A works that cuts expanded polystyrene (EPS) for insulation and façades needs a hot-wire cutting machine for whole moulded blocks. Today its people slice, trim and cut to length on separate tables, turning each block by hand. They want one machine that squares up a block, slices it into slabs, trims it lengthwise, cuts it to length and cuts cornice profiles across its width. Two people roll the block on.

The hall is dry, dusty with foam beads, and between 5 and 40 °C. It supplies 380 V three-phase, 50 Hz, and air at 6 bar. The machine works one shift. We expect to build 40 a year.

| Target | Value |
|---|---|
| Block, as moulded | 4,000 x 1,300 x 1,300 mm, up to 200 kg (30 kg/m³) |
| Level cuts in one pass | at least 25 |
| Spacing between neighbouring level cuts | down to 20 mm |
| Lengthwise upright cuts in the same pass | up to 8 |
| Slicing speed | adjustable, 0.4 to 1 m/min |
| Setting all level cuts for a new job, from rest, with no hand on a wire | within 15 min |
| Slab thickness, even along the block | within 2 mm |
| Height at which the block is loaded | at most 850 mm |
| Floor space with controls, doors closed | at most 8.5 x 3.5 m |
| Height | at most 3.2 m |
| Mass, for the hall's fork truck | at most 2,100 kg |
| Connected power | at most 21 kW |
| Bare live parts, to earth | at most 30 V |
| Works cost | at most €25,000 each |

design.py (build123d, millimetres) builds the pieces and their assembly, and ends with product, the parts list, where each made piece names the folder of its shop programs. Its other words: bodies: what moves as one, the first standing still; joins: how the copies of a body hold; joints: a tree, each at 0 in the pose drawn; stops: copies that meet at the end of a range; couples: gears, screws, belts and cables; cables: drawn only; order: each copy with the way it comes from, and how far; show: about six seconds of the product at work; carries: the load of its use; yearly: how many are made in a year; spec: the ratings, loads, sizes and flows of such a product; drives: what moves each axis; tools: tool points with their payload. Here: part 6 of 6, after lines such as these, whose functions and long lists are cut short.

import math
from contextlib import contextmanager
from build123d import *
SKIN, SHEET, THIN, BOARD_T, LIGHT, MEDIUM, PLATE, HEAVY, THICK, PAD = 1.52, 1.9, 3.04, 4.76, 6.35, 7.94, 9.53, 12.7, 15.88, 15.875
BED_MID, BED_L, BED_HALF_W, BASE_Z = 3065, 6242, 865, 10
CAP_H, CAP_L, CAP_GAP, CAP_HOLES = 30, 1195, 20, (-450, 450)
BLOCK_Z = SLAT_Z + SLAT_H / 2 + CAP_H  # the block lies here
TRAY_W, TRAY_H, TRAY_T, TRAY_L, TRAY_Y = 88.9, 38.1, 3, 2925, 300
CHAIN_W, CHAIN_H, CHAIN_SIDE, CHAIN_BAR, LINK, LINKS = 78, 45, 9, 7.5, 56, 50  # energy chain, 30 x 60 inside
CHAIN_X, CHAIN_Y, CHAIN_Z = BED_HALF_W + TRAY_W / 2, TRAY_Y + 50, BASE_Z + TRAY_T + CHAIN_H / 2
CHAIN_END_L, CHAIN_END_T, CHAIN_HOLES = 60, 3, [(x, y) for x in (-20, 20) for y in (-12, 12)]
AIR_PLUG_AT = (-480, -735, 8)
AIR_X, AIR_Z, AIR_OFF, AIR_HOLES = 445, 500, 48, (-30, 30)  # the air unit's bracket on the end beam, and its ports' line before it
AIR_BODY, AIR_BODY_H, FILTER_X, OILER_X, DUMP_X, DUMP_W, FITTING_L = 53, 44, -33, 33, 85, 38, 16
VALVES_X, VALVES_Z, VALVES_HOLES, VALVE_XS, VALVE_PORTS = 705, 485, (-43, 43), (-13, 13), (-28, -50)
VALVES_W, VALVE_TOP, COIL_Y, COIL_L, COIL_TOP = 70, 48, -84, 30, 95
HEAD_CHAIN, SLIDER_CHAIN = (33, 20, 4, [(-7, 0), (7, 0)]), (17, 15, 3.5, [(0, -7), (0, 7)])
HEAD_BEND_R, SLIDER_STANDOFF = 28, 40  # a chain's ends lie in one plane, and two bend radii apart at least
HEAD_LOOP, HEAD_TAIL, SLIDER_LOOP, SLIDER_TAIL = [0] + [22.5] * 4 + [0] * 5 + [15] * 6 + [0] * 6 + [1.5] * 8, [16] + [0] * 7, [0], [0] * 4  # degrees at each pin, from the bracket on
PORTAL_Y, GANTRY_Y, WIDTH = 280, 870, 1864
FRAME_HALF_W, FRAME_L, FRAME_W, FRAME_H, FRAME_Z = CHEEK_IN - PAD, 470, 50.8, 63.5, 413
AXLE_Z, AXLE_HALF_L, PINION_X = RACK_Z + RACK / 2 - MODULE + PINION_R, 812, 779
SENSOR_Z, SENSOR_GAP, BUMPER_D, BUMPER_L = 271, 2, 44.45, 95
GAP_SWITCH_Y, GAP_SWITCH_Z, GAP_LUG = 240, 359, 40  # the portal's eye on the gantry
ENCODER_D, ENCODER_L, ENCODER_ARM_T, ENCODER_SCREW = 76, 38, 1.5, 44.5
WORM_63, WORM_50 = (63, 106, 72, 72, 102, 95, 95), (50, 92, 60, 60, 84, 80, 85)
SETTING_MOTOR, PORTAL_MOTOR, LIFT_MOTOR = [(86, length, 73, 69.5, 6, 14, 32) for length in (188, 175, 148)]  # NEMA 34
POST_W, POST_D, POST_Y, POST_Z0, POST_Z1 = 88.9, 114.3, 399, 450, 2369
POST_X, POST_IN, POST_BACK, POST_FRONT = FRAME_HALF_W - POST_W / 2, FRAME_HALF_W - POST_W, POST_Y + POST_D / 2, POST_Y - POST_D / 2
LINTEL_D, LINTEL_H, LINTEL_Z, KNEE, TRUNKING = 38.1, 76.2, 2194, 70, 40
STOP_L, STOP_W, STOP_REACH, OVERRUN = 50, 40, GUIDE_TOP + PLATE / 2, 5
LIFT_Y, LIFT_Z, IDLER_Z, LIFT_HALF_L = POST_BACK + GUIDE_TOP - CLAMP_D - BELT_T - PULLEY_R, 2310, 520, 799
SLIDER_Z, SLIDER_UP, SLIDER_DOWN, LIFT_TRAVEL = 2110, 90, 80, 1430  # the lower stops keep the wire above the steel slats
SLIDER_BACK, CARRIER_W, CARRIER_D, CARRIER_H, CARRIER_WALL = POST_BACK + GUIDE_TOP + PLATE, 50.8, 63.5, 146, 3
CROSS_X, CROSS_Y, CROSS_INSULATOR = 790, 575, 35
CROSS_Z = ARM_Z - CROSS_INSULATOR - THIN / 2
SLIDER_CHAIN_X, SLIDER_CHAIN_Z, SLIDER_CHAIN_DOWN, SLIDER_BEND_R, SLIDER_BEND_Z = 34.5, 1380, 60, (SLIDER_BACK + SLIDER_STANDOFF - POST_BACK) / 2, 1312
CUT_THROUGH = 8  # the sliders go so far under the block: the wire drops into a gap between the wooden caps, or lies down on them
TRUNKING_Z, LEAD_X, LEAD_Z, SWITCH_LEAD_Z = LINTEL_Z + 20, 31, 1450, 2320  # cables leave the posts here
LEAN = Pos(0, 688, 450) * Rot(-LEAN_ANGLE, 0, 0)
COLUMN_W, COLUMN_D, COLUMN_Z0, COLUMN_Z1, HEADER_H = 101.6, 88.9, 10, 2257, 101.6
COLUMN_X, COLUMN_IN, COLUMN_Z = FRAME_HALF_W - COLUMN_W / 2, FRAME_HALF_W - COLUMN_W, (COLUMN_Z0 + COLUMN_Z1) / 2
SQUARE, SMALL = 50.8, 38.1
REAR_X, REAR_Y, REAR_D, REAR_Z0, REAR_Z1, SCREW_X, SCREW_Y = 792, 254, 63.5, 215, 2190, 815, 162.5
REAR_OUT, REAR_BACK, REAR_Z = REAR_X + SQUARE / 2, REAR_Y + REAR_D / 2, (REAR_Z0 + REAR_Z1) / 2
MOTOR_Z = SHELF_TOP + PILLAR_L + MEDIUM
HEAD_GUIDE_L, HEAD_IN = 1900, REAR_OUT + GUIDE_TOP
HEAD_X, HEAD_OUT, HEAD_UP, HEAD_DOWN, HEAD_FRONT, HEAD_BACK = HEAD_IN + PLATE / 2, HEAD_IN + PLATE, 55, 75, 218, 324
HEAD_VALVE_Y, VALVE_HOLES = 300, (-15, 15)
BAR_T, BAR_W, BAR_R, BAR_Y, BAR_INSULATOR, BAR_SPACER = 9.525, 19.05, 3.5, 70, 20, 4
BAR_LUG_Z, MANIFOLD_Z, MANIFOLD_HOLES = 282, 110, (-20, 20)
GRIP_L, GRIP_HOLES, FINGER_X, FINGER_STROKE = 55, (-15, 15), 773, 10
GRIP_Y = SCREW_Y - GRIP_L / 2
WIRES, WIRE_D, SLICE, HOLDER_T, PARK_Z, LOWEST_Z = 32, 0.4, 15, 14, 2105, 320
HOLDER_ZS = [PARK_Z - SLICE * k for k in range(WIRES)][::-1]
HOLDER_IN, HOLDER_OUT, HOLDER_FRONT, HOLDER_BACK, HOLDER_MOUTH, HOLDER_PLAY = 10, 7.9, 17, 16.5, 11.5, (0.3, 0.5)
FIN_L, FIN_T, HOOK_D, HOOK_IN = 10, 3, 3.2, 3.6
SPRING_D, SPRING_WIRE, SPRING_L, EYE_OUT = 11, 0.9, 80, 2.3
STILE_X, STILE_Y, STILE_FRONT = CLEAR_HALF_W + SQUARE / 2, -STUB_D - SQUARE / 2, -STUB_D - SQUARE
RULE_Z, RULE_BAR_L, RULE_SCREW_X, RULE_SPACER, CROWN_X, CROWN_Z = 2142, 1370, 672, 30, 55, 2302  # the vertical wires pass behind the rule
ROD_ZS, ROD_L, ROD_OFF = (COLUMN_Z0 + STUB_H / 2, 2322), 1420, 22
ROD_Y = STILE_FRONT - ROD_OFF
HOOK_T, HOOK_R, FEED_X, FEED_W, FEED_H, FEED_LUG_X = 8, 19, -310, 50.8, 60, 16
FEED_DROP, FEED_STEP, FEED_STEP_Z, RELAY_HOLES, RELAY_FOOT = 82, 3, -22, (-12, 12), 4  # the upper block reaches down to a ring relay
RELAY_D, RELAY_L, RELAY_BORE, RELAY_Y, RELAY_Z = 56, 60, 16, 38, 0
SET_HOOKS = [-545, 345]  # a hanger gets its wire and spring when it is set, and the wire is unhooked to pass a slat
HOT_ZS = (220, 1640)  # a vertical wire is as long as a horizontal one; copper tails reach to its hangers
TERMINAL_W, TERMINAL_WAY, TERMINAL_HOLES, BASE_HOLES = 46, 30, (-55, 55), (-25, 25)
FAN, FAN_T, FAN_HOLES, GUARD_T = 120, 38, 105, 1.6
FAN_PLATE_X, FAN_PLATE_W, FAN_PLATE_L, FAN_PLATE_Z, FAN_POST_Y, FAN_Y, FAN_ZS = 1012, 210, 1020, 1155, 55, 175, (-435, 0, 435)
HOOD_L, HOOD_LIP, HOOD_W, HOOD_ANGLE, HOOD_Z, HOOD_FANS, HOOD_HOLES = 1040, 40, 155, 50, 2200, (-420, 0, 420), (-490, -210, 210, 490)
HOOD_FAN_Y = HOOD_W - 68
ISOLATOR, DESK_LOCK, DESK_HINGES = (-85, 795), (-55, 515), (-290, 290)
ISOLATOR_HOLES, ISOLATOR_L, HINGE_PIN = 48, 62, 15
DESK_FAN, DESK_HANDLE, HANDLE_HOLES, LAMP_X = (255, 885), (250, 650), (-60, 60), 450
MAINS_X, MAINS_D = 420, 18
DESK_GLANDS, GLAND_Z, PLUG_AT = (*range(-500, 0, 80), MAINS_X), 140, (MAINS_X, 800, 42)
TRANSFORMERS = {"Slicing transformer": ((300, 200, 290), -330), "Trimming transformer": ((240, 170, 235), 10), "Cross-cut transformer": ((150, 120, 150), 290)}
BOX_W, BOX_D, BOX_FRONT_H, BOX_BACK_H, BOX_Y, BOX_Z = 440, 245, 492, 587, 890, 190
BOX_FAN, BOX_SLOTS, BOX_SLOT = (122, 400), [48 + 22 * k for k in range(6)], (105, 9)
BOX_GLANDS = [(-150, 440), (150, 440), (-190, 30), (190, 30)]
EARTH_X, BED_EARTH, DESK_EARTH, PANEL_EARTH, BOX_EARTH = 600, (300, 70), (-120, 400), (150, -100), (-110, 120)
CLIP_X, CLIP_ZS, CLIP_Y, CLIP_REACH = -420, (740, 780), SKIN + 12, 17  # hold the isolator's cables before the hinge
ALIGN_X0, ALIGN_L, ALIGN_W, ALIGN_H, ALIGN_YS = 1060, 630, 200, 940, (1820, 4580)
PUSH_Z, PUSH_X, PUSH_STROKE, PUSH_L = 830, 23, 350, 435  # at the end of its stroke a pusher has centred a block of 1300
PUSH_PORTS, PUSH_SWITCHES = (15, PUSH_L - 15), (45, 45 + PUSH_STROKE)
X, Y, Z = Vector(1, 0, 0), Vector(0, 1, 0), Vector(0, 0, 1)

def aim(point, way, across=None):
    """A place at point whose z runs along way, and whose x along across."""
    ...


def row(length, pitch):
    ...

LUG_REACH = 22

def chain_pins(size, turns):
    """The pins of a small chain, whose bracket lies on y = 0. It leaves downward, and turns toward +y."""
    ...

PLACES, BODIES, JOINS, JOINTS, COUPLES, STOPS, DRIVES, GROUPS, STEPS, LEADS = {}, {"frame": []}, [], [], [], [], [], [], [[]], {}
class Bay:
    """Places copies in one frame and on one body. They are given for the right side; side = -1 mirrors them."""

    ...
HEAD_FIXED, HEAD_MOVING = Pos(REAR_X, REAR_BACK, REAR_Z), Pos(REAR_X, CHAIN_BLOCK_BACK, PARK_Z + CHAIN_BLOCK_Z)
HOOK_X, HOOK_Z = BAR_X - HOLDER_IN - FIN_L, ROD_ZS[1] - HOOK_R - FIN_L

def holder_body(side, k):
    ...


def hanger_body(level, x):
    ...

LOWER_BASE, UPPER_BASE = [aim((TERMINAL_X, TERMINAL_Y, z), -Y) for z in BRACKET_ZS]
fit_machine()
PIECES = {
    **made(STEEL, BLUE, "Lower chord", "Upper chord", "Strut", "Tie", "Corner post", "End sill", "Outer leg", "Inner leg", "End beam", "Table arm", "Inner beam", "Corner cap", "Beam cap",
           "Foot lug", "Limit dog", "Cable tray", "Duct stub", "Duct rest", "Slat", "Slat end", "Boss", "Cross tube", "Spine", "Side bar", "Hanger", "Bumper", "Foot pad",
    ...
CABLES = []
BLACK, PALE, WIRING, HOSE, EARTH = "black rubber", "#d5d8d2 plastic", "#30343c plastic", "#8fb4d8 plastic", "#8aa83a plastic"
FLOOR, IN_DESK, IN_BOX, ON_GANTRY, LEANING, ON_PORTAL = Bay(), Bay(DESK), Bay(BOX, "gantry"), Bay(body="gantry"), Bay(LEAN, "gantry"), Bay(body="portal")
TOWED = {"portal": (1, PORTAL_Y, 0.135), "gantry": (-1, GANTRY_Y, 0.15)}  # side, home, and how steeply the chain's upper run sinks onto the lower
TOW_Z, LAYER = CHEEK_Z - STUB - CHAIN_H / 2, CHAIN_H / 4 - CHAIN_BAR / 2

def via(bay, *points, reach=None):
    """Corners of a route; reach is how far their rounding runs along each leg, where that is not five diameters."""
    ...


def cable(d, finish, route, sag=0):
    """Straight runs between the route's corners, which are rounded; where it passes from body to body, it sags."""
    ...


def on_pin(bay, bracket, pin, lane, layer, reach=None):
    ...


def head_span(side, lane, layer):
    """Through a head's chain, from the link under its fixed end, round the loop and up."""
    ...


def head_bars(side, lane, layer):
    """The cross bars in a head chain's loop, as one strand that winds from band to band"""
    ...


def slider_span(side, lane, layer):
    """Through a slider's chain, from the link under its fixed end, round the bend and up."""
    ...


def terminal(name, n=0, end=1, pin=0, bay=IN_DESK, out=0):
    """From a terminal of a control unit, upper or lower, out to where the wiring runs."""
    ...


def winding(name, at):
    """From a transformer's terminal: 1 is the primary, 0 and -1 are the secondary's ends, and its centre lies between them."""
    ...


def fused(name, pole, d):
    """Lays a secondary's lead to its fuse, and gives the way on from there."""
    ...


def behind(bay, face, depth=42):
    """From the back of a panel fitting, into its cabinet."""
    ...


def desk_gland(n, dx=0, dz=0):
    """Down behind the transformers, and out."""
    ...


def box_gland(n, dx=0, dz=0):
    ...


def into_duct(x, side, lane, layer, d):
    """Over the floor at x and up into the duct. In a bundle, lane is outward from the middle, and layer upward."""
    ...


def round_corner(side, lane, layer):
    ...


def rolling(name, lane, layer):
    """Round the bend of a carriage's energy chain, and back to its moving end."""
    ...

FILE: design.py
def chain(name, lane, layer, y, x):
    """From the duct's end through a carriage's energy chain, forward under its cheek to y, and out to x."""
    side = TOWED[name][0]
    return (round_corner(side, lane, layer) + via(Bay(side=side), (CHAIN_X + lane, TRAY_Y - 90, CHAIN_Z + layer), reach=70) + rolling(name, lane, layer)
            + via(Bay(body=name, side=side), (CHAIN_X + lane, y + 22, TOW_Z - layer), (x, y, TOW_Z - layer)))


def draw_chains():
    for name, (side, _, sag) in TOWED.items():
        for lane in (CHAIN_SIDE - CHAIN_W) / 2, (CHAIN_W - CHAIN_SIDE) / 2:
            for layer in row(CHAIN_H + 30 - CHAIN_SIDE, CHAIN_SIDE):
                cable(CHAIN_SIDE, BLACK, via(Bay(side=side), (CHAIN_X + lane, CHAIN_Y + CHAIN_END_L / 2 + LINKS * LINK, CHAIN_Z + layer)) + rolling(name, lane, layer), sag)
    for (w, h, wall, _), span, bay in ((HEAD_CHAIN, head_span, LEANING), (SLIDER_CHAIN, slider_span, ON_PORTAL)):
        for side in bay.sides():
            for lane in (wall - w) / 2, (w - wall) / 2:
                for layer in row(h + 30 - wall, wall):
                    cable(wall, BLACK, span(side, lane, layer))
    w, h, wall, _ = HEAD_CHAIN
    for side in LEANING.sides():
        for layer in (wall - h) / 2, (h - wall) / 2:
            cable(wall, BLACK, head_bars(side, (w - wall) / 2, layer))


def wire_desk():
    door = IN_DESK.on("left door")
    hinge = lambda dz, z: (via(door, (ISOLATOR[0], SKIN + ISOLATOR_L, ISOLATOR[1] + dz), (ISOLATOR[0], 130, ISOLATOR[1] + dz), (CLIP_X + 110, CLIP_Y, z), (CLIP_X - 80, CLIP_Y, z), (-520, 70, z - 60))
                           + via(IN_DESK, (-520, 70 + dz, 500 + dz)))
    mains = lambda end, pin: terminal("Mains terminals", 0, end, pin)
    cable(MAINS_D, BLACK, via(IN_DESK, PLUG_AT, (PLUG_AT[0] - 150, *PLUG_AT[1:]), (PLUG_AT[0] - 150, 680, 100)) + desk_gland(-1)[:0:-1] + via(IN_DESK, (440, 230, 440)) + mains(-1, 2)[::-1])
    cable(14, WIRING, mains(1, 4) + via(IN_DESK, (470, 54, 484)) + hinge(-16, CLIP_ZS[0])[::-1])
    cable(14, WIRING, hinge(16, CLIP_ZS[1]) + via(IN_DESK, (400, 86, 516), (400, 200, 748)) + terminal("Main breaker", 0, -1)[::-1])
    cable(7, EARTH, mains(1, 0) + via(IN_DESK, (400, 250, 520)) + terminal("Terminal row", 0, 1, 7, out=55)[::-1])
    branch, relay = "Branch breakers", "Safety relay"
    power = [*[(("Main breaker", 0, 1, n), ("Contactor", n, 1, n)) for n in range(2)], (("Main breaker", 0, 1, 2), (branch, 0, 1, 7)), *[(("Contactor", n, -1, 0), (branch, 0, 1, 6 - n)) for n in range(2)],
             ((branch, 0, -1, 7), ("Power supply", 0, 1, 2)), ((branch, 0, -1, 0), ("Terminal row", 0, 1, 0)), ((branch, 0, -1, 1), ("Terminal row", 0, 1, 3)), ((branch, 0, -1, 2), ("Converter", 0, 1, 4)),
             *[((branch, 0, -1, 3), ("Stepper drive", n, 1, 3)) for n in range(2)], *[((branch, 0, -1, 4 + n), ("Heat regulator", n, 1, 1)) for n in range(3)]]
    control = [(("Power supply", 0, -1, 0), ("PLC", 0, -1, 7)), (("Power supply", 0, -1, 1), (relay, 0, -1, 1)), (("Power supply", 0, -1, 2), ("Terminal row", 0, 1, 6)), (("Power supply", 0, -1, 3), ("Stepper drive", 1, -1, 2)),
               ((relay, 0, -1, 4), ("Contactor", 1, -1, 3)), ((relay, 0, 1, 4), ("Earth-fault relay", 0, 1, 3)), (("Earth-fault relay", 0, 1, 2), ("Contactor", 0, 1, 3)),
               ((relay, 0, 1, 2), ("Converter", 0, 1, 6)), ((relay, 0, 1, 1), ("PLC", 0, 1, 7)), (("PLC", 0, -1, 0), ("Converter", 0, -1, 5)), (("PLC", 0, -1, 6), ("Terminal row", 0, 1, 5)),
               (("PLC", 0, -1, 1), ("Stepper drive", 0, -1, 4)), (("Stepper drive", 0, -1, 3), ("Stepper drive", 1, -1, 4)), *[(("PLC", 0, -1, 3 + n), ("Heat regulator", n, 1, 5)) for n in range(3)]]
    for d, runs in ((7, power), (4, control)):
        for a, b in runs:
            cable(d, WIRING, terminal(*a) + terminal(*b)[::-1])
    for n, name in enumerate(list(TRANSFORMERS)[::-1]):
        cable(7, WIRING, terminal("Heat regulator", n, -1, 2) + winding(name, 1)[::-1])
        cable(4, WIRING, winding(name, -0.5) + terminal("Earth-fault relay", 0, -1, 3 - n, out=60)[::-1])
    cable(4, EARTH, terminal("Earth-fault relay", 0, -1, 0) + terminal("Terminal row", 0, 1, 4)[::-1])
    for n, (piece, face) in enumerate([(piece, face) for piece in ("Voltmeter", "Joystick", "Push button", "Stop button", "Lamp stand", "Desk display") for face in PLACES[piece] if face.position.Y < 0]):
        target = ("Heat regulator", 2 - n, 1, 7) if piece == "Voltmeter" else (relay, 0, 1, 0) if piece == "Stop button" else ("PLC", 0, 1, n)
        cable(4, WIRING, behind(FLOOR, face, 32 if piece == "Desk display" else 42) + via(IN_DESK, (face.position.X, 200, 900)) + terminal(*target)[::-1])
    for n, side in enumerate(IN_DESK.sides()):
        cable(4, WIRING, via(side, (550, DESK_FAN[0], DESK_FAN[1] - FAN / 2), (550, DESK_FAN[0] - 50, 700), (530, 200, 460)) + terminal("Terminal row", 0, -1, 7 - 7 * n)[::-1])
    for side in IN_DESK.sides():
        name = side.named("door")
        cable(4, EARTH, LEADS[name] + via(side.on(name), (465, 50, 745)) + via(side, (470, 100, 640), (500, 190, 450)) + terminal("Terminal row", 0, -1, 1 + 5 * (side.side > 0))[::-1])
    cable(4, EARTH, LEADS["desk"] + via(IN_DESK, (-60, 340, 420)) + terminal("Terminal row", 0, -1, 2)[::-1])
    cable(4, EARTH, LEADS["panel"] + via(IN_DESK, (200, 150, 700)) + terminal("Terminal row", 0, 1, 2)[::-1])
    cable(4, EARTH, terminal("Terminal row", 0, -1, 5) + desk_gland(6, -5, -5) + via(FLOOR, (BED_EARTH[0], -480, 2), (BED_EARTH[0], -90, 2)) + LEADS["bed"][::-1])


def wire_gantry():
    left, lean_left, lean_right = ON_GANTRY.sides()[1], LEANING.sides()[1], LEANING
    box = lambda *place: terminal(*place, bay=IN_BOX)

    def towed(d, start, gland, lane, layer, y, on, x=985):
        """From the desk through the left chain; the thick cables lie in its outer layer."""
        cable(d, BLACK, start + desk_gland(*gland) + into_duct(DESK_GLANDS[gland[0]] + 45 + 2 * gland[1] + gland[2], -1, lane, layer, d) + chain("gantry", lane, layer, y, x) + on, TOWED["gantry"][2])

    def window(y, x):
        """Up the cheek, and in through its window."""
        return via(left, (985, y, 475), (x, y, 475))

    def way(side, base, n, high, x, z):
        """Along z at x, and from the outer side into way n of a terminal block; high is the lead's place above the base."""
        at = (base * Pos(TERMINAL_W / 2, n * TERMINAL_WAY, HEAVY + high)).position
        return via(side, (x, at.Y, z), (x, at.Y, at.Z), at)

    # heat: each lower block takes one pole of slicing (lower way) and one of trimming (upper way); the leads pass between upright and column
    for name, d, n, x, gap, layer, (near, far), across, on_rail in (("Slicing transformer", 14, -1, 752, 773, -LAYER, ((-4, 853), (11, 869)), 646, STILE_Y - 7),
                                                                    ("Trimming transformer", 8, 1, 766, 788, LAYER, ((0, 840), (9, 882)), 630, STILE_Y + 9)):
        dx, z = (25 - d) / 2 * n * 0.9, COLUMN_Z0 + SQUARE + d / 2
        towed(d, fused(name, 0, d), (0, dx, 0), near[0], layer, near[1], window(near[1], gap) + via(lean_left, (gap, 70, 100), (gap, -60, 100)) + way(lean_left, LOWER_BASE, n, 8, x, 200))
        towed(d, fused(name, 1, d), (1, dx, 0), far[0], layer, far[1], window(far[1], across) + via(lean_left, (across, -35, 72), (across - 50, on_rail, z))
              + via(lean_right, (580, on_rail, z), (650, on_rail, z + 32)) + way(lean_right, LOWER_BASE, n, 8, x, z + 37))
    for side in LEANING.sides():
        cable(13, BLACK, way(side, LOWER_BASE, -1, 22, 750, 230)[::-1] + via(side, (778, -55, 140), (778, BAR_Y, 140)) + LEADS[side.named("bar")][::-1])
    cable(6, PALE, way(lean_left, LOWER_BASE, 1, 22, 764, 2)[::-1] + via(lean_left, (180, -112, -6), (180, ROD_Y, 15)) + LEADS["lower rod"][::-1])
    # the upper rod's lead goes by the right upper block and through the ring relay, whose own lead comes down by the left one
    to_upper = lambda side, low: via(side, (735, -4, low), (735, -4, 1770)) + way(side, UPPER_BASE, -1, 22, 735, 1850)
    to_crown = lambda side: way(side, UPPER_BASE, -1, 8, 745, 1975)[::-1] + via(side, (745, -4, 2020), (745, -4, COLUMN_Z1 + 4))
    ring_y, ring_z, ring_end, behind_rail = ROD_Y + RELAY_Y, ROD_ZS[1] - FEED_DROP + RELAY_Z, FEED_X - FEED_W / 2 - RELAY_L, STILE_Y + SQUARE / 2 + 5
    cable(6, PALE, way(lean_right, LOWER_BASE, 1, 22, 735, 550)[::-1] + to_upper(lean_right, 620))
    cable(6, PALE, to_crown(lean_right) + via(lean_right, (640, behind_rail, CROWN_Z), (-150, behind_rail, CROWN_Z), (-230, behind_rail, ring_z), (-290, ring_y, ring_z), (ring_end - 25, ring_y, ring_z),
                                              (ring_end - 25, behind_rail, CROWN_Z - 10), (-215, behind_rail, CROWN_Z + 25), (-215, ROD_Y + 20, 2356)) + LEADS["upper rod"][::-1])
    cable(5, PALE, to_crown(lean_left) + via(lean_right, *[(x, 5, COLUMN_Z1 + 3) for x in (-680, ring_end + RELAY_L / 2)], (ring_end + RELAY_L / 2, ring_y + RELAY_D / 2, ring_z)))
    cable(5, PALE, to_upper(lean_left, 1740)[:0:-1] + via(lean_left, (COLUMN_IN - 3, -4, 1700), (COLUMN_IN - 3, 20, 1640), (COLUMN_IN - 3, 20, 115), (COLUMN_IN - 6, 130, 115))
          + via(left, (800, 898, 497), (953, 898, 497), (953, 922, 228)) + box_gland(2, 0, 7)[::-1] + box("Remote terminal", 0, -1, 2)[::-1])
    # travel motor and its encoder
    towed(10, terminal("Converter", 0, -1, 1), (2, 6, 0), 24, -LAYER, 948, window(948, 840) + via(left, (815, 990, 362), (200, 990, 362), (200, 1080, 245), (125, 1080, 245)))
    socket = WORM_63[1] / 2 + 20, GANTRY_Y, AXLE_Z + ENCODER_D / 2 + 8
    towed(6, terminal("PLC", 0, -1, 2), (3, -6, 0), 26, LAYER, 962, window(962, 825) + via(left, (805, 965, 365), (130, 965, 365), (130, GANTRY_Y, 385), (socket[0], GANTRY_Y, 385), socket))
    # to the side box: its supply, the bus, and a cable each for stop button and touch screen
    enter = lambda dx, dz: box_gland(3, dx, dz)[:1]
    gland_y, gland_z = BOX_Y - BOX_GLANDS[3][0], BOX_Z + BOX_GLANDS[3][1]
    outside_gland = lambda dx, dz: via(left, (975, gland_y - dx, gland_z + dz)) + enter(dx, dz)
    towed(12, terminal("Terminal row", 0, -1, 3), (2, -6, 0), -18, -LAYER, gland_y + 6, outside_gland(-6, 0) + box("Box terminals", 0, -1, 0)[::-1], 935)
    towed(7, terminal("Stepper drive", 1, -1, 3), (3, 4, 4), -10, LAYER, gland_y - 5, outside_gland(5, -4) + box("Remote terminal", 0, -1, 6)[::-1], 935)
    stop_button, = [face for face in PLACES["Stop button"] if face.position.Y > 0]
    towed(6, terminal("Safety relay", 0, -1, 0), (3, 4, -4), -18, LAYER, gland_y - 15, outside_gland(5, 4) + via(IN_BOX, (190, 50, 150), (170, 50, 420)) + behind(ON_GANTRY, stop_button)[::-1], 925)
    data_socket = PLACES["Touch screen"][0] * Pos(60, 0, 0)
    towed(6, terminal("PLC", 0, -1, 1, out=12), (3, -5, 6), -26, LAYER, gland_y - 24, outside_gland(-1, 8) + via(IN_BOX, (180, 40, 150), (150, 40, 400)) + behind(ON_GANTRY, data_socket, 32)[::-1], 915)
    cable(4, EARTH, LEADS["box"] + box("Box terminals", 0, -1, 2)[::-1])
    cable(4, EARTH, LEADS["box door"] + via(IN_BOX.on("box door"), (-125, 45, 360)) + via(IN_BOX, (-110, 55, 200)) + box("Box terminals", 0, -1, 3)[::-1])
    cable(4, EARTH, LEADS["gantry"] + via(left, (EARTH_X, 975, 350), (815, 975, 350), (840, 930, 470), (953, 930, 470), (953, 930, 220)) + box_gland(2, -6)[::-1] + box("Box terminals", 0, -1, 1)[::-1])
    cable(5, WIRING, box("Box terminals", 0, 1, 6) + box("Remote terminal", 0, -1, 0)[::-1])
    for n in range(2):
        cable(5, WIRING, box("Box terminals", 0, 1, n) + box("Stepper drive", n, -1, 3)[::-1])
        cable(4, WIRING, box("Box terminals", 0, 1, 2 + n) + box("Stepper drive", n, -1, 2)[::-1])  # 24 V for the brake
    for a, b in (("Remote terminal", 0, -1, 1), ("Stepper drive", 1, -1, 4)), (("Stepper drive", 1, -1, 1), ("Stepper drive", 0, -1, 4)):
        cable(5, WIRING, box(*a) + box(*b)[::-1])
    for n, (piece, face) in enumerate([(piece, face) for piece in ("Push button", "Touch screen") for face in PLACES[piece] if face.position.Y > 0]):
        cable(4, WIRING, behind(ON_GANTRY, face, 32 if piece == "Touch screen" else 42) + box("Remote terminal", 0, 1, n)[::-1])
    cable(4, WIRING, via(IN_BOX, (200, BOX_FAN[0], BOX_FAN[1] - FAN / 2), (200, BOX_FAN[0] - 40, 280)) + box("Box terminals", 0, 1, 5)[::-1])
    cable(4, BLACK, via(left, (BED_HALF_W + PAD + SENSOR_GAP + 58, GANTRY_Y, SENSOR_Z), (962, GANTRY_Y, SENSOR_Z), (962, 930, 220)) + box_gland(2, 6)[::-1] + box("Remote terminal", 0, -1, 3)[::-1])
    # setting motors, through the fan post, up behind the left column and along the header
    for n, side in enumerate(LEANING.sides()):
        x, behind_column, y, high = FAN_PLATE_X - SQUARE / 2 + 12 * n - 6, FRAME_HALF_W - 8 - 12 * n, 60 + 12 * n, COLUMN_Z1 + 9
        socket_x, socket_z = SCREW_X - SETTING_MOTOR[0] / 2 - 12, MOTOR_Z + SETTING_MOTOR[1] - 38
        cable(11, BLACK, box("Stepper drive", n, 1, 2) + box_gland(1, 12 * n - 6)
              + via(lean_left, (x, FAN_POST_Y, 560), (x, FAN_POST_Y, 1720), (behind_column + 20, COLUMN_D + 12, 1800), (behind_column, COLUMN_D + 7, 1870), (behind_column, COLUMN_D + 12, high + 20), (820, y, high))
              + via(side, (socket_x - 35, y, high), (socket_x - 38, SCREW_Y, high + 10), (socket_x - 38, SCREW_Y, socket_z), (socket_x, SCREW_Y, socket_z)))
    # heads: the valve's lead, its air and the reed switches' lead run along the rear post's inner face, then side by side in the hanging chain; and the home switch
    lane_x, valve_x, chain_y = REAR_X - SQUARE / 2 - 6.5, HEAD_OUT + 11, HEAD_MOVING.position.Y + HEAD_CHAIN[1] / 2
    over = lambda y, row_y: [point for side in (lean_left, lean_right) for point in via(side, (lane_x - 5, y, COLUMN_Z1 + 5), (lane_x - 10, row_y, COLUMN_Z1 + 4))[::-side.side]]
    under_shelf = lambda y, dx, dz: box_gland(0, dx, dz) + via(lean_left, (900, 333 + dx, 205 + dz), (880, y, 165), (lane_x, y, 165))
    for side in LEANING.sides():
        head, across = side.on(side.named("head")), side.side > 0

        def loop(y, lane):
            down = over(y, y - 220) + via(side, (lane_x, y, 2200)) if across else []
            tail = chain_pins(HEAD_CHAIN, HEAD_TAIL)
            return (down + via(side, (lane_x, y, REAR_Z + 110), (lane_x + 5, REAR_BACK + 12, REAR_Z + 110 - 20 * across), (REAR_X + lane, REAR_BACK + HEAD_CHAIN[1] / 2, REAR_Z + 60))
                    + head_span(side, lane, 0)
                    + [point for pin in tail[2::-2] for point in on_pin(head, HEAD_MOVING, pin, lane, 0)])

        x, y = HEAD_MOVING.position.X, 230 + 25 * across
        cable(5, BLACK, box("Remote terminal", 0, 1, 6 - across) + under_shelf(y, 6 * side.side, 0) + loop(y, 0)
              + via(head, (x, chain_y, PARK_Z + 70), (valve_x, HEAD_VALVE_Y, PARK_Z + 100), (valve_x, HEAD_VALVE_Y, PARK_Z + 62)))
        cable(4, BLACK, box("Remote terminal", 0, -1, 5 - across) + under_shelf(y + 6, 3 * side.side, 6) + loop(y + 6, -6)
              + via(head, (x - 6, chain_y, PARK_Z), (HEAD_IN - 5, 295, PARK_Z + 47), (HEAD_IN - 5, 210, PARK_Z + 47), (FINGER_X - 22.5, 210, PARK_Z + 20), (FINGER_X - 22.5, 205, PARK_Z), (FINGER_X - 22.5, GRIP_Y + 42, PARK_Z)))
        port = COLUMN_X + 6 * side.side
        cable(6, HOSE, via(lean_left, (port, COLUMN_D + 10, MANIFOLD_Z + 12), (port, COLUMN_D + 10, MANIFOLD_Z + 45), (lane_x, y + 13, MANIFOLD_Z + 45)) + loop(y + 13, 7)
              + via(head, (x + 7, chain_y, PARK_Z), (valve_x, chain_y, PARK_Z), (valve_x, HEAD_VALVE_Y + 11, PARK_Z)))
        switch = via(side, (HEAD_X, REAR_Y, PARK_Z + HEAD_UP + OVERRUN + 59), (HEAD_X, REAR_Y, 2245), (lane_x + 20, y + 19, 2240))
        cable(4, BLACK, switch + (over(y + 19, y - 201)[::-1] if across else via(side, (lane_x, y + 19, 2225))) + under_shelf(y + 19, 3 * side.side, -6)[::-1] + box("Remote terminal", 0, 1, 4 - across)[::-1])
        for z in (-5, 5):
            cable(4, HOSE, via(head, (valve_x, HEAD_VALVE_Y - 11, PARK_Z + z), (valve_x, 212, PARK_Z + z), (FINGER_X + z, 212, PARK_Z + z), (FINGER_X + z, GRIP_Y + GRIP_L, PARK_Z + z)))
    # fans, each fed from the one before
    at_fan = lambda side, z: via(side, *[(FAN_PLATE_X - 20, FAN_Y - FAN / 2 - y, FAN_PLATE_Z + z) for y in (0, 22)])
    hood = Bay(LEAN * aim((0, COLUMN_D, HOOD_Z), Y) * Rot(HOOD_ANGLE, 0, 0), "gantry")
    cable(5, BLACK, box("Box terminals", 0, 1, 4) + box_gland(1, 0, 8) + via(lean_left, (FAN_PLATE_X - 20, 93, 560)) + at_fan(lean_left, FAN_ZS[0] - 20)[::-1])
    for side, under in zip(LEANING.sides(), hood.sides()):
        for low, high in zip(FAN_ZS, FAN_ZS[1:]):
            cable(5, BLACK, at_fan(side, low + 20) + at_fan(side, high - 20)[::-1])
        cable(5, BLACK, at_fan(side, FAN_ZS[2] + 20) + via(side, (908, 93, 1700), (870, 93, 1760), (870, 93, 2220), (600, 95, 2220)) + via(under, (HOOD_FANS[2] + FAN, HOOD_FAN_Y, 22), (HOOD_FANS[2] + FAN / 2, HOOD_FAN_Y, 22)))
        cable(5, BLACK, via(under, (HOOD_FANS[2] - FAN / 2, HOOD_FAN_Y, 22), (FAN / 2, HOOD_FAN_Y, 22)))


def wire_portal():
    def towed(d, start, gland, lane, on, y=None):
        """From the desk through the right chain, and in through the cheek's window unless it ends at y."""
        window = [] if y else via(ON_PORTAL, *[(x, 222 + 1.4 * lane, 500) for x in (975, 845)])
        route = start + desk_gland(*gland) + into_duct(220 + 2 * lane, 1, lane, -9, d) + chain("portal", lane, -9, y or 222 + 1.4 * lane, 975)
        cable(d, BLACK, route + window + on, TOWED["portal"][2])

    def rise(x, y, z):
        return via(ON_PORTAL, (POST_X + x, POST_Y - 110, 370), (POST_X + x, POST_Y + y, 370), (POST_X + x, POST_Y + y, z))

    def trunk(side, dy):
        return via(side, (POST_X, POST_Y - 10, TRUNKING_Z + dy), (POST_X, POST_FRONT - 25, TRUNKING_Z + dy), (POST_X - 40, POST_FRONT - TRUNKING / 2, TRUNKING_Z + dy))

    motor_y, socket = PORTAL_Y - WORM_63[5] - PORTAL_MOTOR[1] + 38, (0, LIFT_Y - WORM_50[5] - LIFT_MOTOR[1] + 38, LIFT_Z + WORM_50[0] - LIFT_MOTOR[0] / 2 - 12)
    eye_y = PORTAL_Y + GAP_SWITCH_Y - 58
    towed(4, terminal("PLC", 0, -1, 5), (5, 0, 8), -27.5, via(ON_PORTAL, (825, 170, 350), (150, 170, 350), (150, eye_y - 40, GAP_SWITCH_Z), (0, eye_y - 40, GAP_SWITCH_Z), (0, eye_y, GAP_SWITCH_Z)))
    towed(4, terminal("Terminal row", 0, -1, 4), (4, 0, 8), -23, via(ON_PORTAL, (825, 180, 342), (EARTH_X, 160, 335)) + LEADS["portal"][::-1])
    towed(10, terminal("Stepper drive", 0, -1, 1), (4, -6, 0), -15.5, via(ON_PORTAL, (825, 192, 366), (170, 192, 366), (130, motor_y, 330), (130, motor_y, 245), (55, motor_y, 245)))
    towed(10, terminal("Stepper drive", 1, -1, 1), (4, 6, 0), -4.5, rise(-15, 0, 2100) + trunk(ON_PORTAL, -5)
          + via(ON_PORTAL, (165, POST_FRONT - TRUNKING / 2, TRUNKING_Z - 5), (95, POST_FRONT - TRUNKING / 2, 2255), (0, socket[1], 2255), socket))
    for n, side in enumerate(ON_PORTAL.sides()):  # the two ends of the cross wire
        x, chain_x = POST_X + LEAD_X, POST_X + SLIDER_CHAIN_X
        across = rise(12, 0, 2100) + trunk(ON_PORTAL, 7) + trunk(side, 7)[::-1] if n else rise(LEAD_X - 8, 0, LEAD_Z - 100)
        towed(6, fused("Cross-cut transformer", n, 6), (5, 9 * n - 4.5, -4), 14.5 - 9 * n, across
              + via(side, (x, POST_Y, LEAD_Z), (x, POST_BACK + 32, LEAD_Z), (chain_x, POST_BACK + SLIDER_CHAIN[1] / 2 + 2, LEAD_Z - 50)) + slider_span(side, 0, 0)
              + via(side.on("lift"), *[(chain_x, SLIDER_BACK + SLIDER_STANDOFF + SLIDER_CHAIN[1] / 2 + 2, SLIDER_Z + z) for z in (-75, 0)], (chain_x, CROSS_Y, CROSS_Z - 5)) + LEADS[side.named("slider")][::-1])
    towed(4, terminal("PLC", 0, -1, 5), (5, -5, 5), 21.5, rise(0, 25, SWITCH_LEAD_Z) + via(ON_PORTAL, *[(POST_X, POST_BACK + STOP_REACH, z) for z in (SWITCH_LEAD_Z, SLIDER_Z + SLIDER_UP + OVERRUN + 59)]))
    towed(4, terminal("PLC", 0, -1, 4), (5, 5, 5), 26.5, via(ON_PORTAL, *[(x, PORTAL_Y, SENSOR_Z) for x in (975, BED_HALF_W + PAD + SENSOR_GAP + 58)]), PORTAL_Y)

def pipe_air():
    """6 bar from the works, through the air unit and its dump valve to the pushers' valves and, by the left chain, to the heads."""
    front, left = BED_MID - BED_L / 2, ON_GANTRY.sides()[1]
    y, inlet, outlet = front - AIR_OFF, AIR_X + FILTER_X - AIR_BODY / 2 - FITTING_L, AIR_X + DUMP_X + DUMP_W / 2 + FITTING_L
    down = lambda x, to: via(FLOOR, (x, -25, 300), (x, -25, 190), (x - 20, to, 165))
    cable(10, PALE, via(FLOOR, (inlet, y, AIR_Z)) + via(FLOOR, (inlet - 120, y, AIR_Z - 15), reach=110) + down(-75, -175)
          + via(FLOOR, *[(*p, 5) for p in ((-150, -175), (-304, -258), (-453, -368), (-600, -557), (-652, -684), (-610, -745))], AIR_PLUG_AT))
    feed_y, feed_z = front + sum(VALVE_PORTS) / 2, VALVES_Z - 13 - FITTING_L
    cable(8, HOSE, via(FLOOR, (outlet, y, AIR_Z), (outlet + 45, y, AIR_Z), (outlet + 55, feed_y, feed_z - 50), (VALVES_X, feed_y, feed_z - 50), (VALVES_X, feed_y, feed_z)))
    cable(8, BLACK, via(FLOOR, (outlet, y, AIR_Z), (outlet + 35, y - 12, AIR_Z), (outlet + 40, y - 12, 400)) + down(685, -148) + via(FLOOR, (-100, -148, 165)) + chain("gantry", 18, LAYER, 905, 985)
          + via(left, (985, 905, 520), (COLUMN_X, 905, 520)) + via(LEANING.sides()[1], *[(COLUMN_X, COLUMN_D + at, MANIFOLD_Z) for at in (60, 20)]), TOWED["gantry"][2])
    # the valves' leads rise between the legs
    between_legs = lambda x, at: via(FLOOR, (x, -480, 2), (x, -90, 2), (x + 20, -85, 150), (at, -85, 150), (at, -25, 200), (at, -25, 280))
    for n, x in enumerate(VALVE_XS):
        plug_y, plug_z = front + COIL_Y - COIL_L - 13, VALVES_Z + COIL_TOP - 12
        cable(4, BLACK, terminal("PLC", 0, -1, 3 + n) + desk_gland(6, 5 - 5 * n, -5 - 3 * n) + between_legs(330 + 6 * n, 655 + 8 * n)
              + via(FLOOR, (VALVES_X + x, plug_y - 15, 420), (VALVES_X + x, plug_y - 22, plug_z), (VALVES_X + x, plug_y, plug_z)))
    cable(4, BLACK, terminal("Safety relay", 0, -1, 3) + via(IN_DESK, (DESK_GLANDS[6], 225, 470)) + desk_gland(6, 0, 0) + between_legs(320, 620)
          + via(FLOOR, (610, front - 8, 430), (600, front - 8, AIR_Z + 34), (outlet, y, AIR_Z + 34), (AIR_X + DUMP_X + 11, y, AIR_Z + 34)))
    # two hoses and the reed switches' lead for each pusher lie on the floor beside the tray
    for n, at in enumerate(ALIGN_YS):
        frame, wall = Bay(Pos(ALIGN_X0, at, 0)), -ALIGN_W / 2 - 4

        def to_frame(k):
            lane = 62 - 18 * n - 6 * k
            return (round_corner(1, lane, -12) + via(FLOOR, (CHAIN_X + 20 + lane, TRAY_Y, 3), (CHAIN_X + 20 + lane, at + wall - 60 + 6 * k, 3))
                    + via(frame, (32 - 7 * k, wall, 3), (32 - 7 * k, wall, PUSH_Z - 150 + 7 * k)))

        for k, port in enumerate(PUSH_PORTS[::-1]):
            x, at_valve, top = PUSH_X + port, (VALVES_X + VALVE_XS[n], front + VALVE_PORTS[k]), VALVES_Z + VALVE_TOP + FITTING_L
            cable(6, BLACK, via(FLOOR, (*at_valve, top), (*at_valve, top + 32 - 8 * n), (815 - 10 * n, at_valve[1] - 25, top + 24 - 8 * n), (830 - 10 * n, at_valve[1] - 55, 330)) + to_frame(k)
                  + via(frame, (max(x, 90), wall, PUSH_Z - 120), (max(x, 90), 0, PUSH_Z - 110), (x, 0, PUSH_Z - 85), (x, 0, PUSH_Z - 48)))
        reeds = [via(frame, *[(PUSH_X + along, off, PUSH_Z + up) for off, up in ((-60, way), (-28, way))]) for along, way in zip(PUSH_SWITCHES, (-2, 2))]
        cable(4, BLACK, terminal("PLC", 0, -1, 6) + via(IN_DESK, (DESK_GLANDS[6] + 10 * n - 5, 225, 480)) + desk_gland(6, 10 * n - 5, 5) + into_duct(360 + 10 * n, 1, 50 - 18 * n, -12, 4) + to_frame(2) + via(frame, (90, wall, PUSH_Z - 60)) + reeds[0])
        cable(3, BLACK, via(frame, *[(PUSH_X + PUSH_SWITCHES[0] + 8, off, PUSH_Z + 2) for off in (-28, -60)]) + reeds[1])


def string_wires():
    """Nickel-chromium wires, each from its spring to the eye opposite."""
    eye, spring, beside = HOOK_IN, EYE_OUT + SPRING_L + SPRING_D / 2 - SPRING_WIRE, FIN_T / 2 + WIRE_D
    right, left = LEANING.sides()
    for k, z in enumerate(HOLDER_ZS):
        cable(WIRE_D, "grey steel", via(left.on(holder_body(left, k)), (HOOK_X - spring, BAR_Y, z)) + via(right.on(holder_body(right, k)), (HOOK_X + eye, BAR_Y - beside, z)))
    for x in SET_HOOKS:
        lower = via(right.on(hanger_body("lower", x)), (x, ROD_Y - beside, ROD_ZS[0] + HOOK_R + FIN_L - eye), (x, ROD_Y, HOT_ZS[0]))
        upper = via(right.on(hanger_body("upper", x)), (x, ROD_Y, HOT_ZS[1]), (x, ROD_Y, HOOK_Z - spring))
        cable(WIRE_D, "grey steel", lower[1:] + upper[:1])
        for tail in (lower, upper):
            cable(1, "copper", tail)
    cable(WIRE_D, "grey steel", via(Bay(body="lift"), *[(x, CROSS_Y, CROSS_Z + z) for x, z in ((spring + LUG_REACH - CROSS_X, 0), (CROSS_X - LUG_REACH + eye, beside))]))


wire_desk()
wire_gantry()
wire_portal()
pipe_air()
draw_chains()
string_wires()


# ================================================================ one block: square it, set three wires, slice and profile it, cut it to length
def both(**values):
    return {f"{side} {name.replace('_', ' ')}": value for side in ("right", "left") for name, value in values.items()}


def carry(k, z):
    """The heads take wire k to the height z."""
    return both(head=z - PARK_Z, **{f"holder_{k + 1}": z - HOLDER_ZS[k]})


def work_cycle():
    moves = [({"front pusher": PUSH_STROKE, "rear pusher": PUSH_STROKE, **both(head=HOLDER_ZS[0] - PARK_Z)}, 0.6), ({"front pusher": 0, "rear pusher": 0, **both(finger=FINGER_STROKE)}, 0.3)]
    for k, z in enumerate((450, 800)):
        moves += [(carry(k, z), 0.6), (both(finger=0), 0.1), (both(head=HOLDER_ZS[k + 1] - PARK_Z), 0.4), (both(finger=FINGER_STROKE), 0.1)]
    moves += [({"gantry": y, **carry(2, z)}, 0.45) for y, z in ((300, 1200), (1400, 1500), (2500, 1100), (3600, 1500), (4900, 1200))]
    for y in (BED_MID - CAP_L - CAP_GAP, BED_MID + CAP_L + CAP_GAP):
        moves += [({"portal": y - CROSS_Y}, 0.5), ({"lift": BLOCK_Z - CUT_THROUGH - CROSS_Z}, 0.6), ({"lift": 0}, 0.4)]
    return [{"move": move, "seconds": seconds} for move, seconds in moves + [({"portal": 0}, 0.6), ({"gantry": 0}, 0.8)]]


SHOW = work_cycle()

product = {
    "name": "Travelling-gantry hot-wire cutter for EPS blocks and cornices",
    "yearly": 40,
    "pieces": PIECES,
    "bodies": BODIES,
    "joins": JOINS,
    "joints": JOINTS,
    "stops": STOPS,
    "couples": COUPLES,
    "drives": DRIVES,
    "cables": CABLES,
    "order": GROUPS + STEPS[0],
    "tools": [{"on": "Wire lug-1", "at": [CROSS_X - LUG_REACH, CROSS_Y, CROSS_Z], "payload_kg": 2},  # the drag and pull of a wire
              *[{"on": f"Finger-{n + 1}", "at": side.point(FINGER_X, BAR_Y + HOLDER_BACK, PARK_Z), "payload_kg": 2} for n, side in enumerate(Bay(LEAN).sides())]],
    "carries": [{"on": [f"Slat cap-{n + 1}" for n in range(len(PLACES["Slat cap"]))], "newtons": 2000}],  # a block of 4 x 1.3 x 1.3 m at 30 kg/m3
    "show": SHOW,
    "spec": {"grams": 1850000, "size": [None, None, 2900], "volts": 380, "watts": 21000},
}
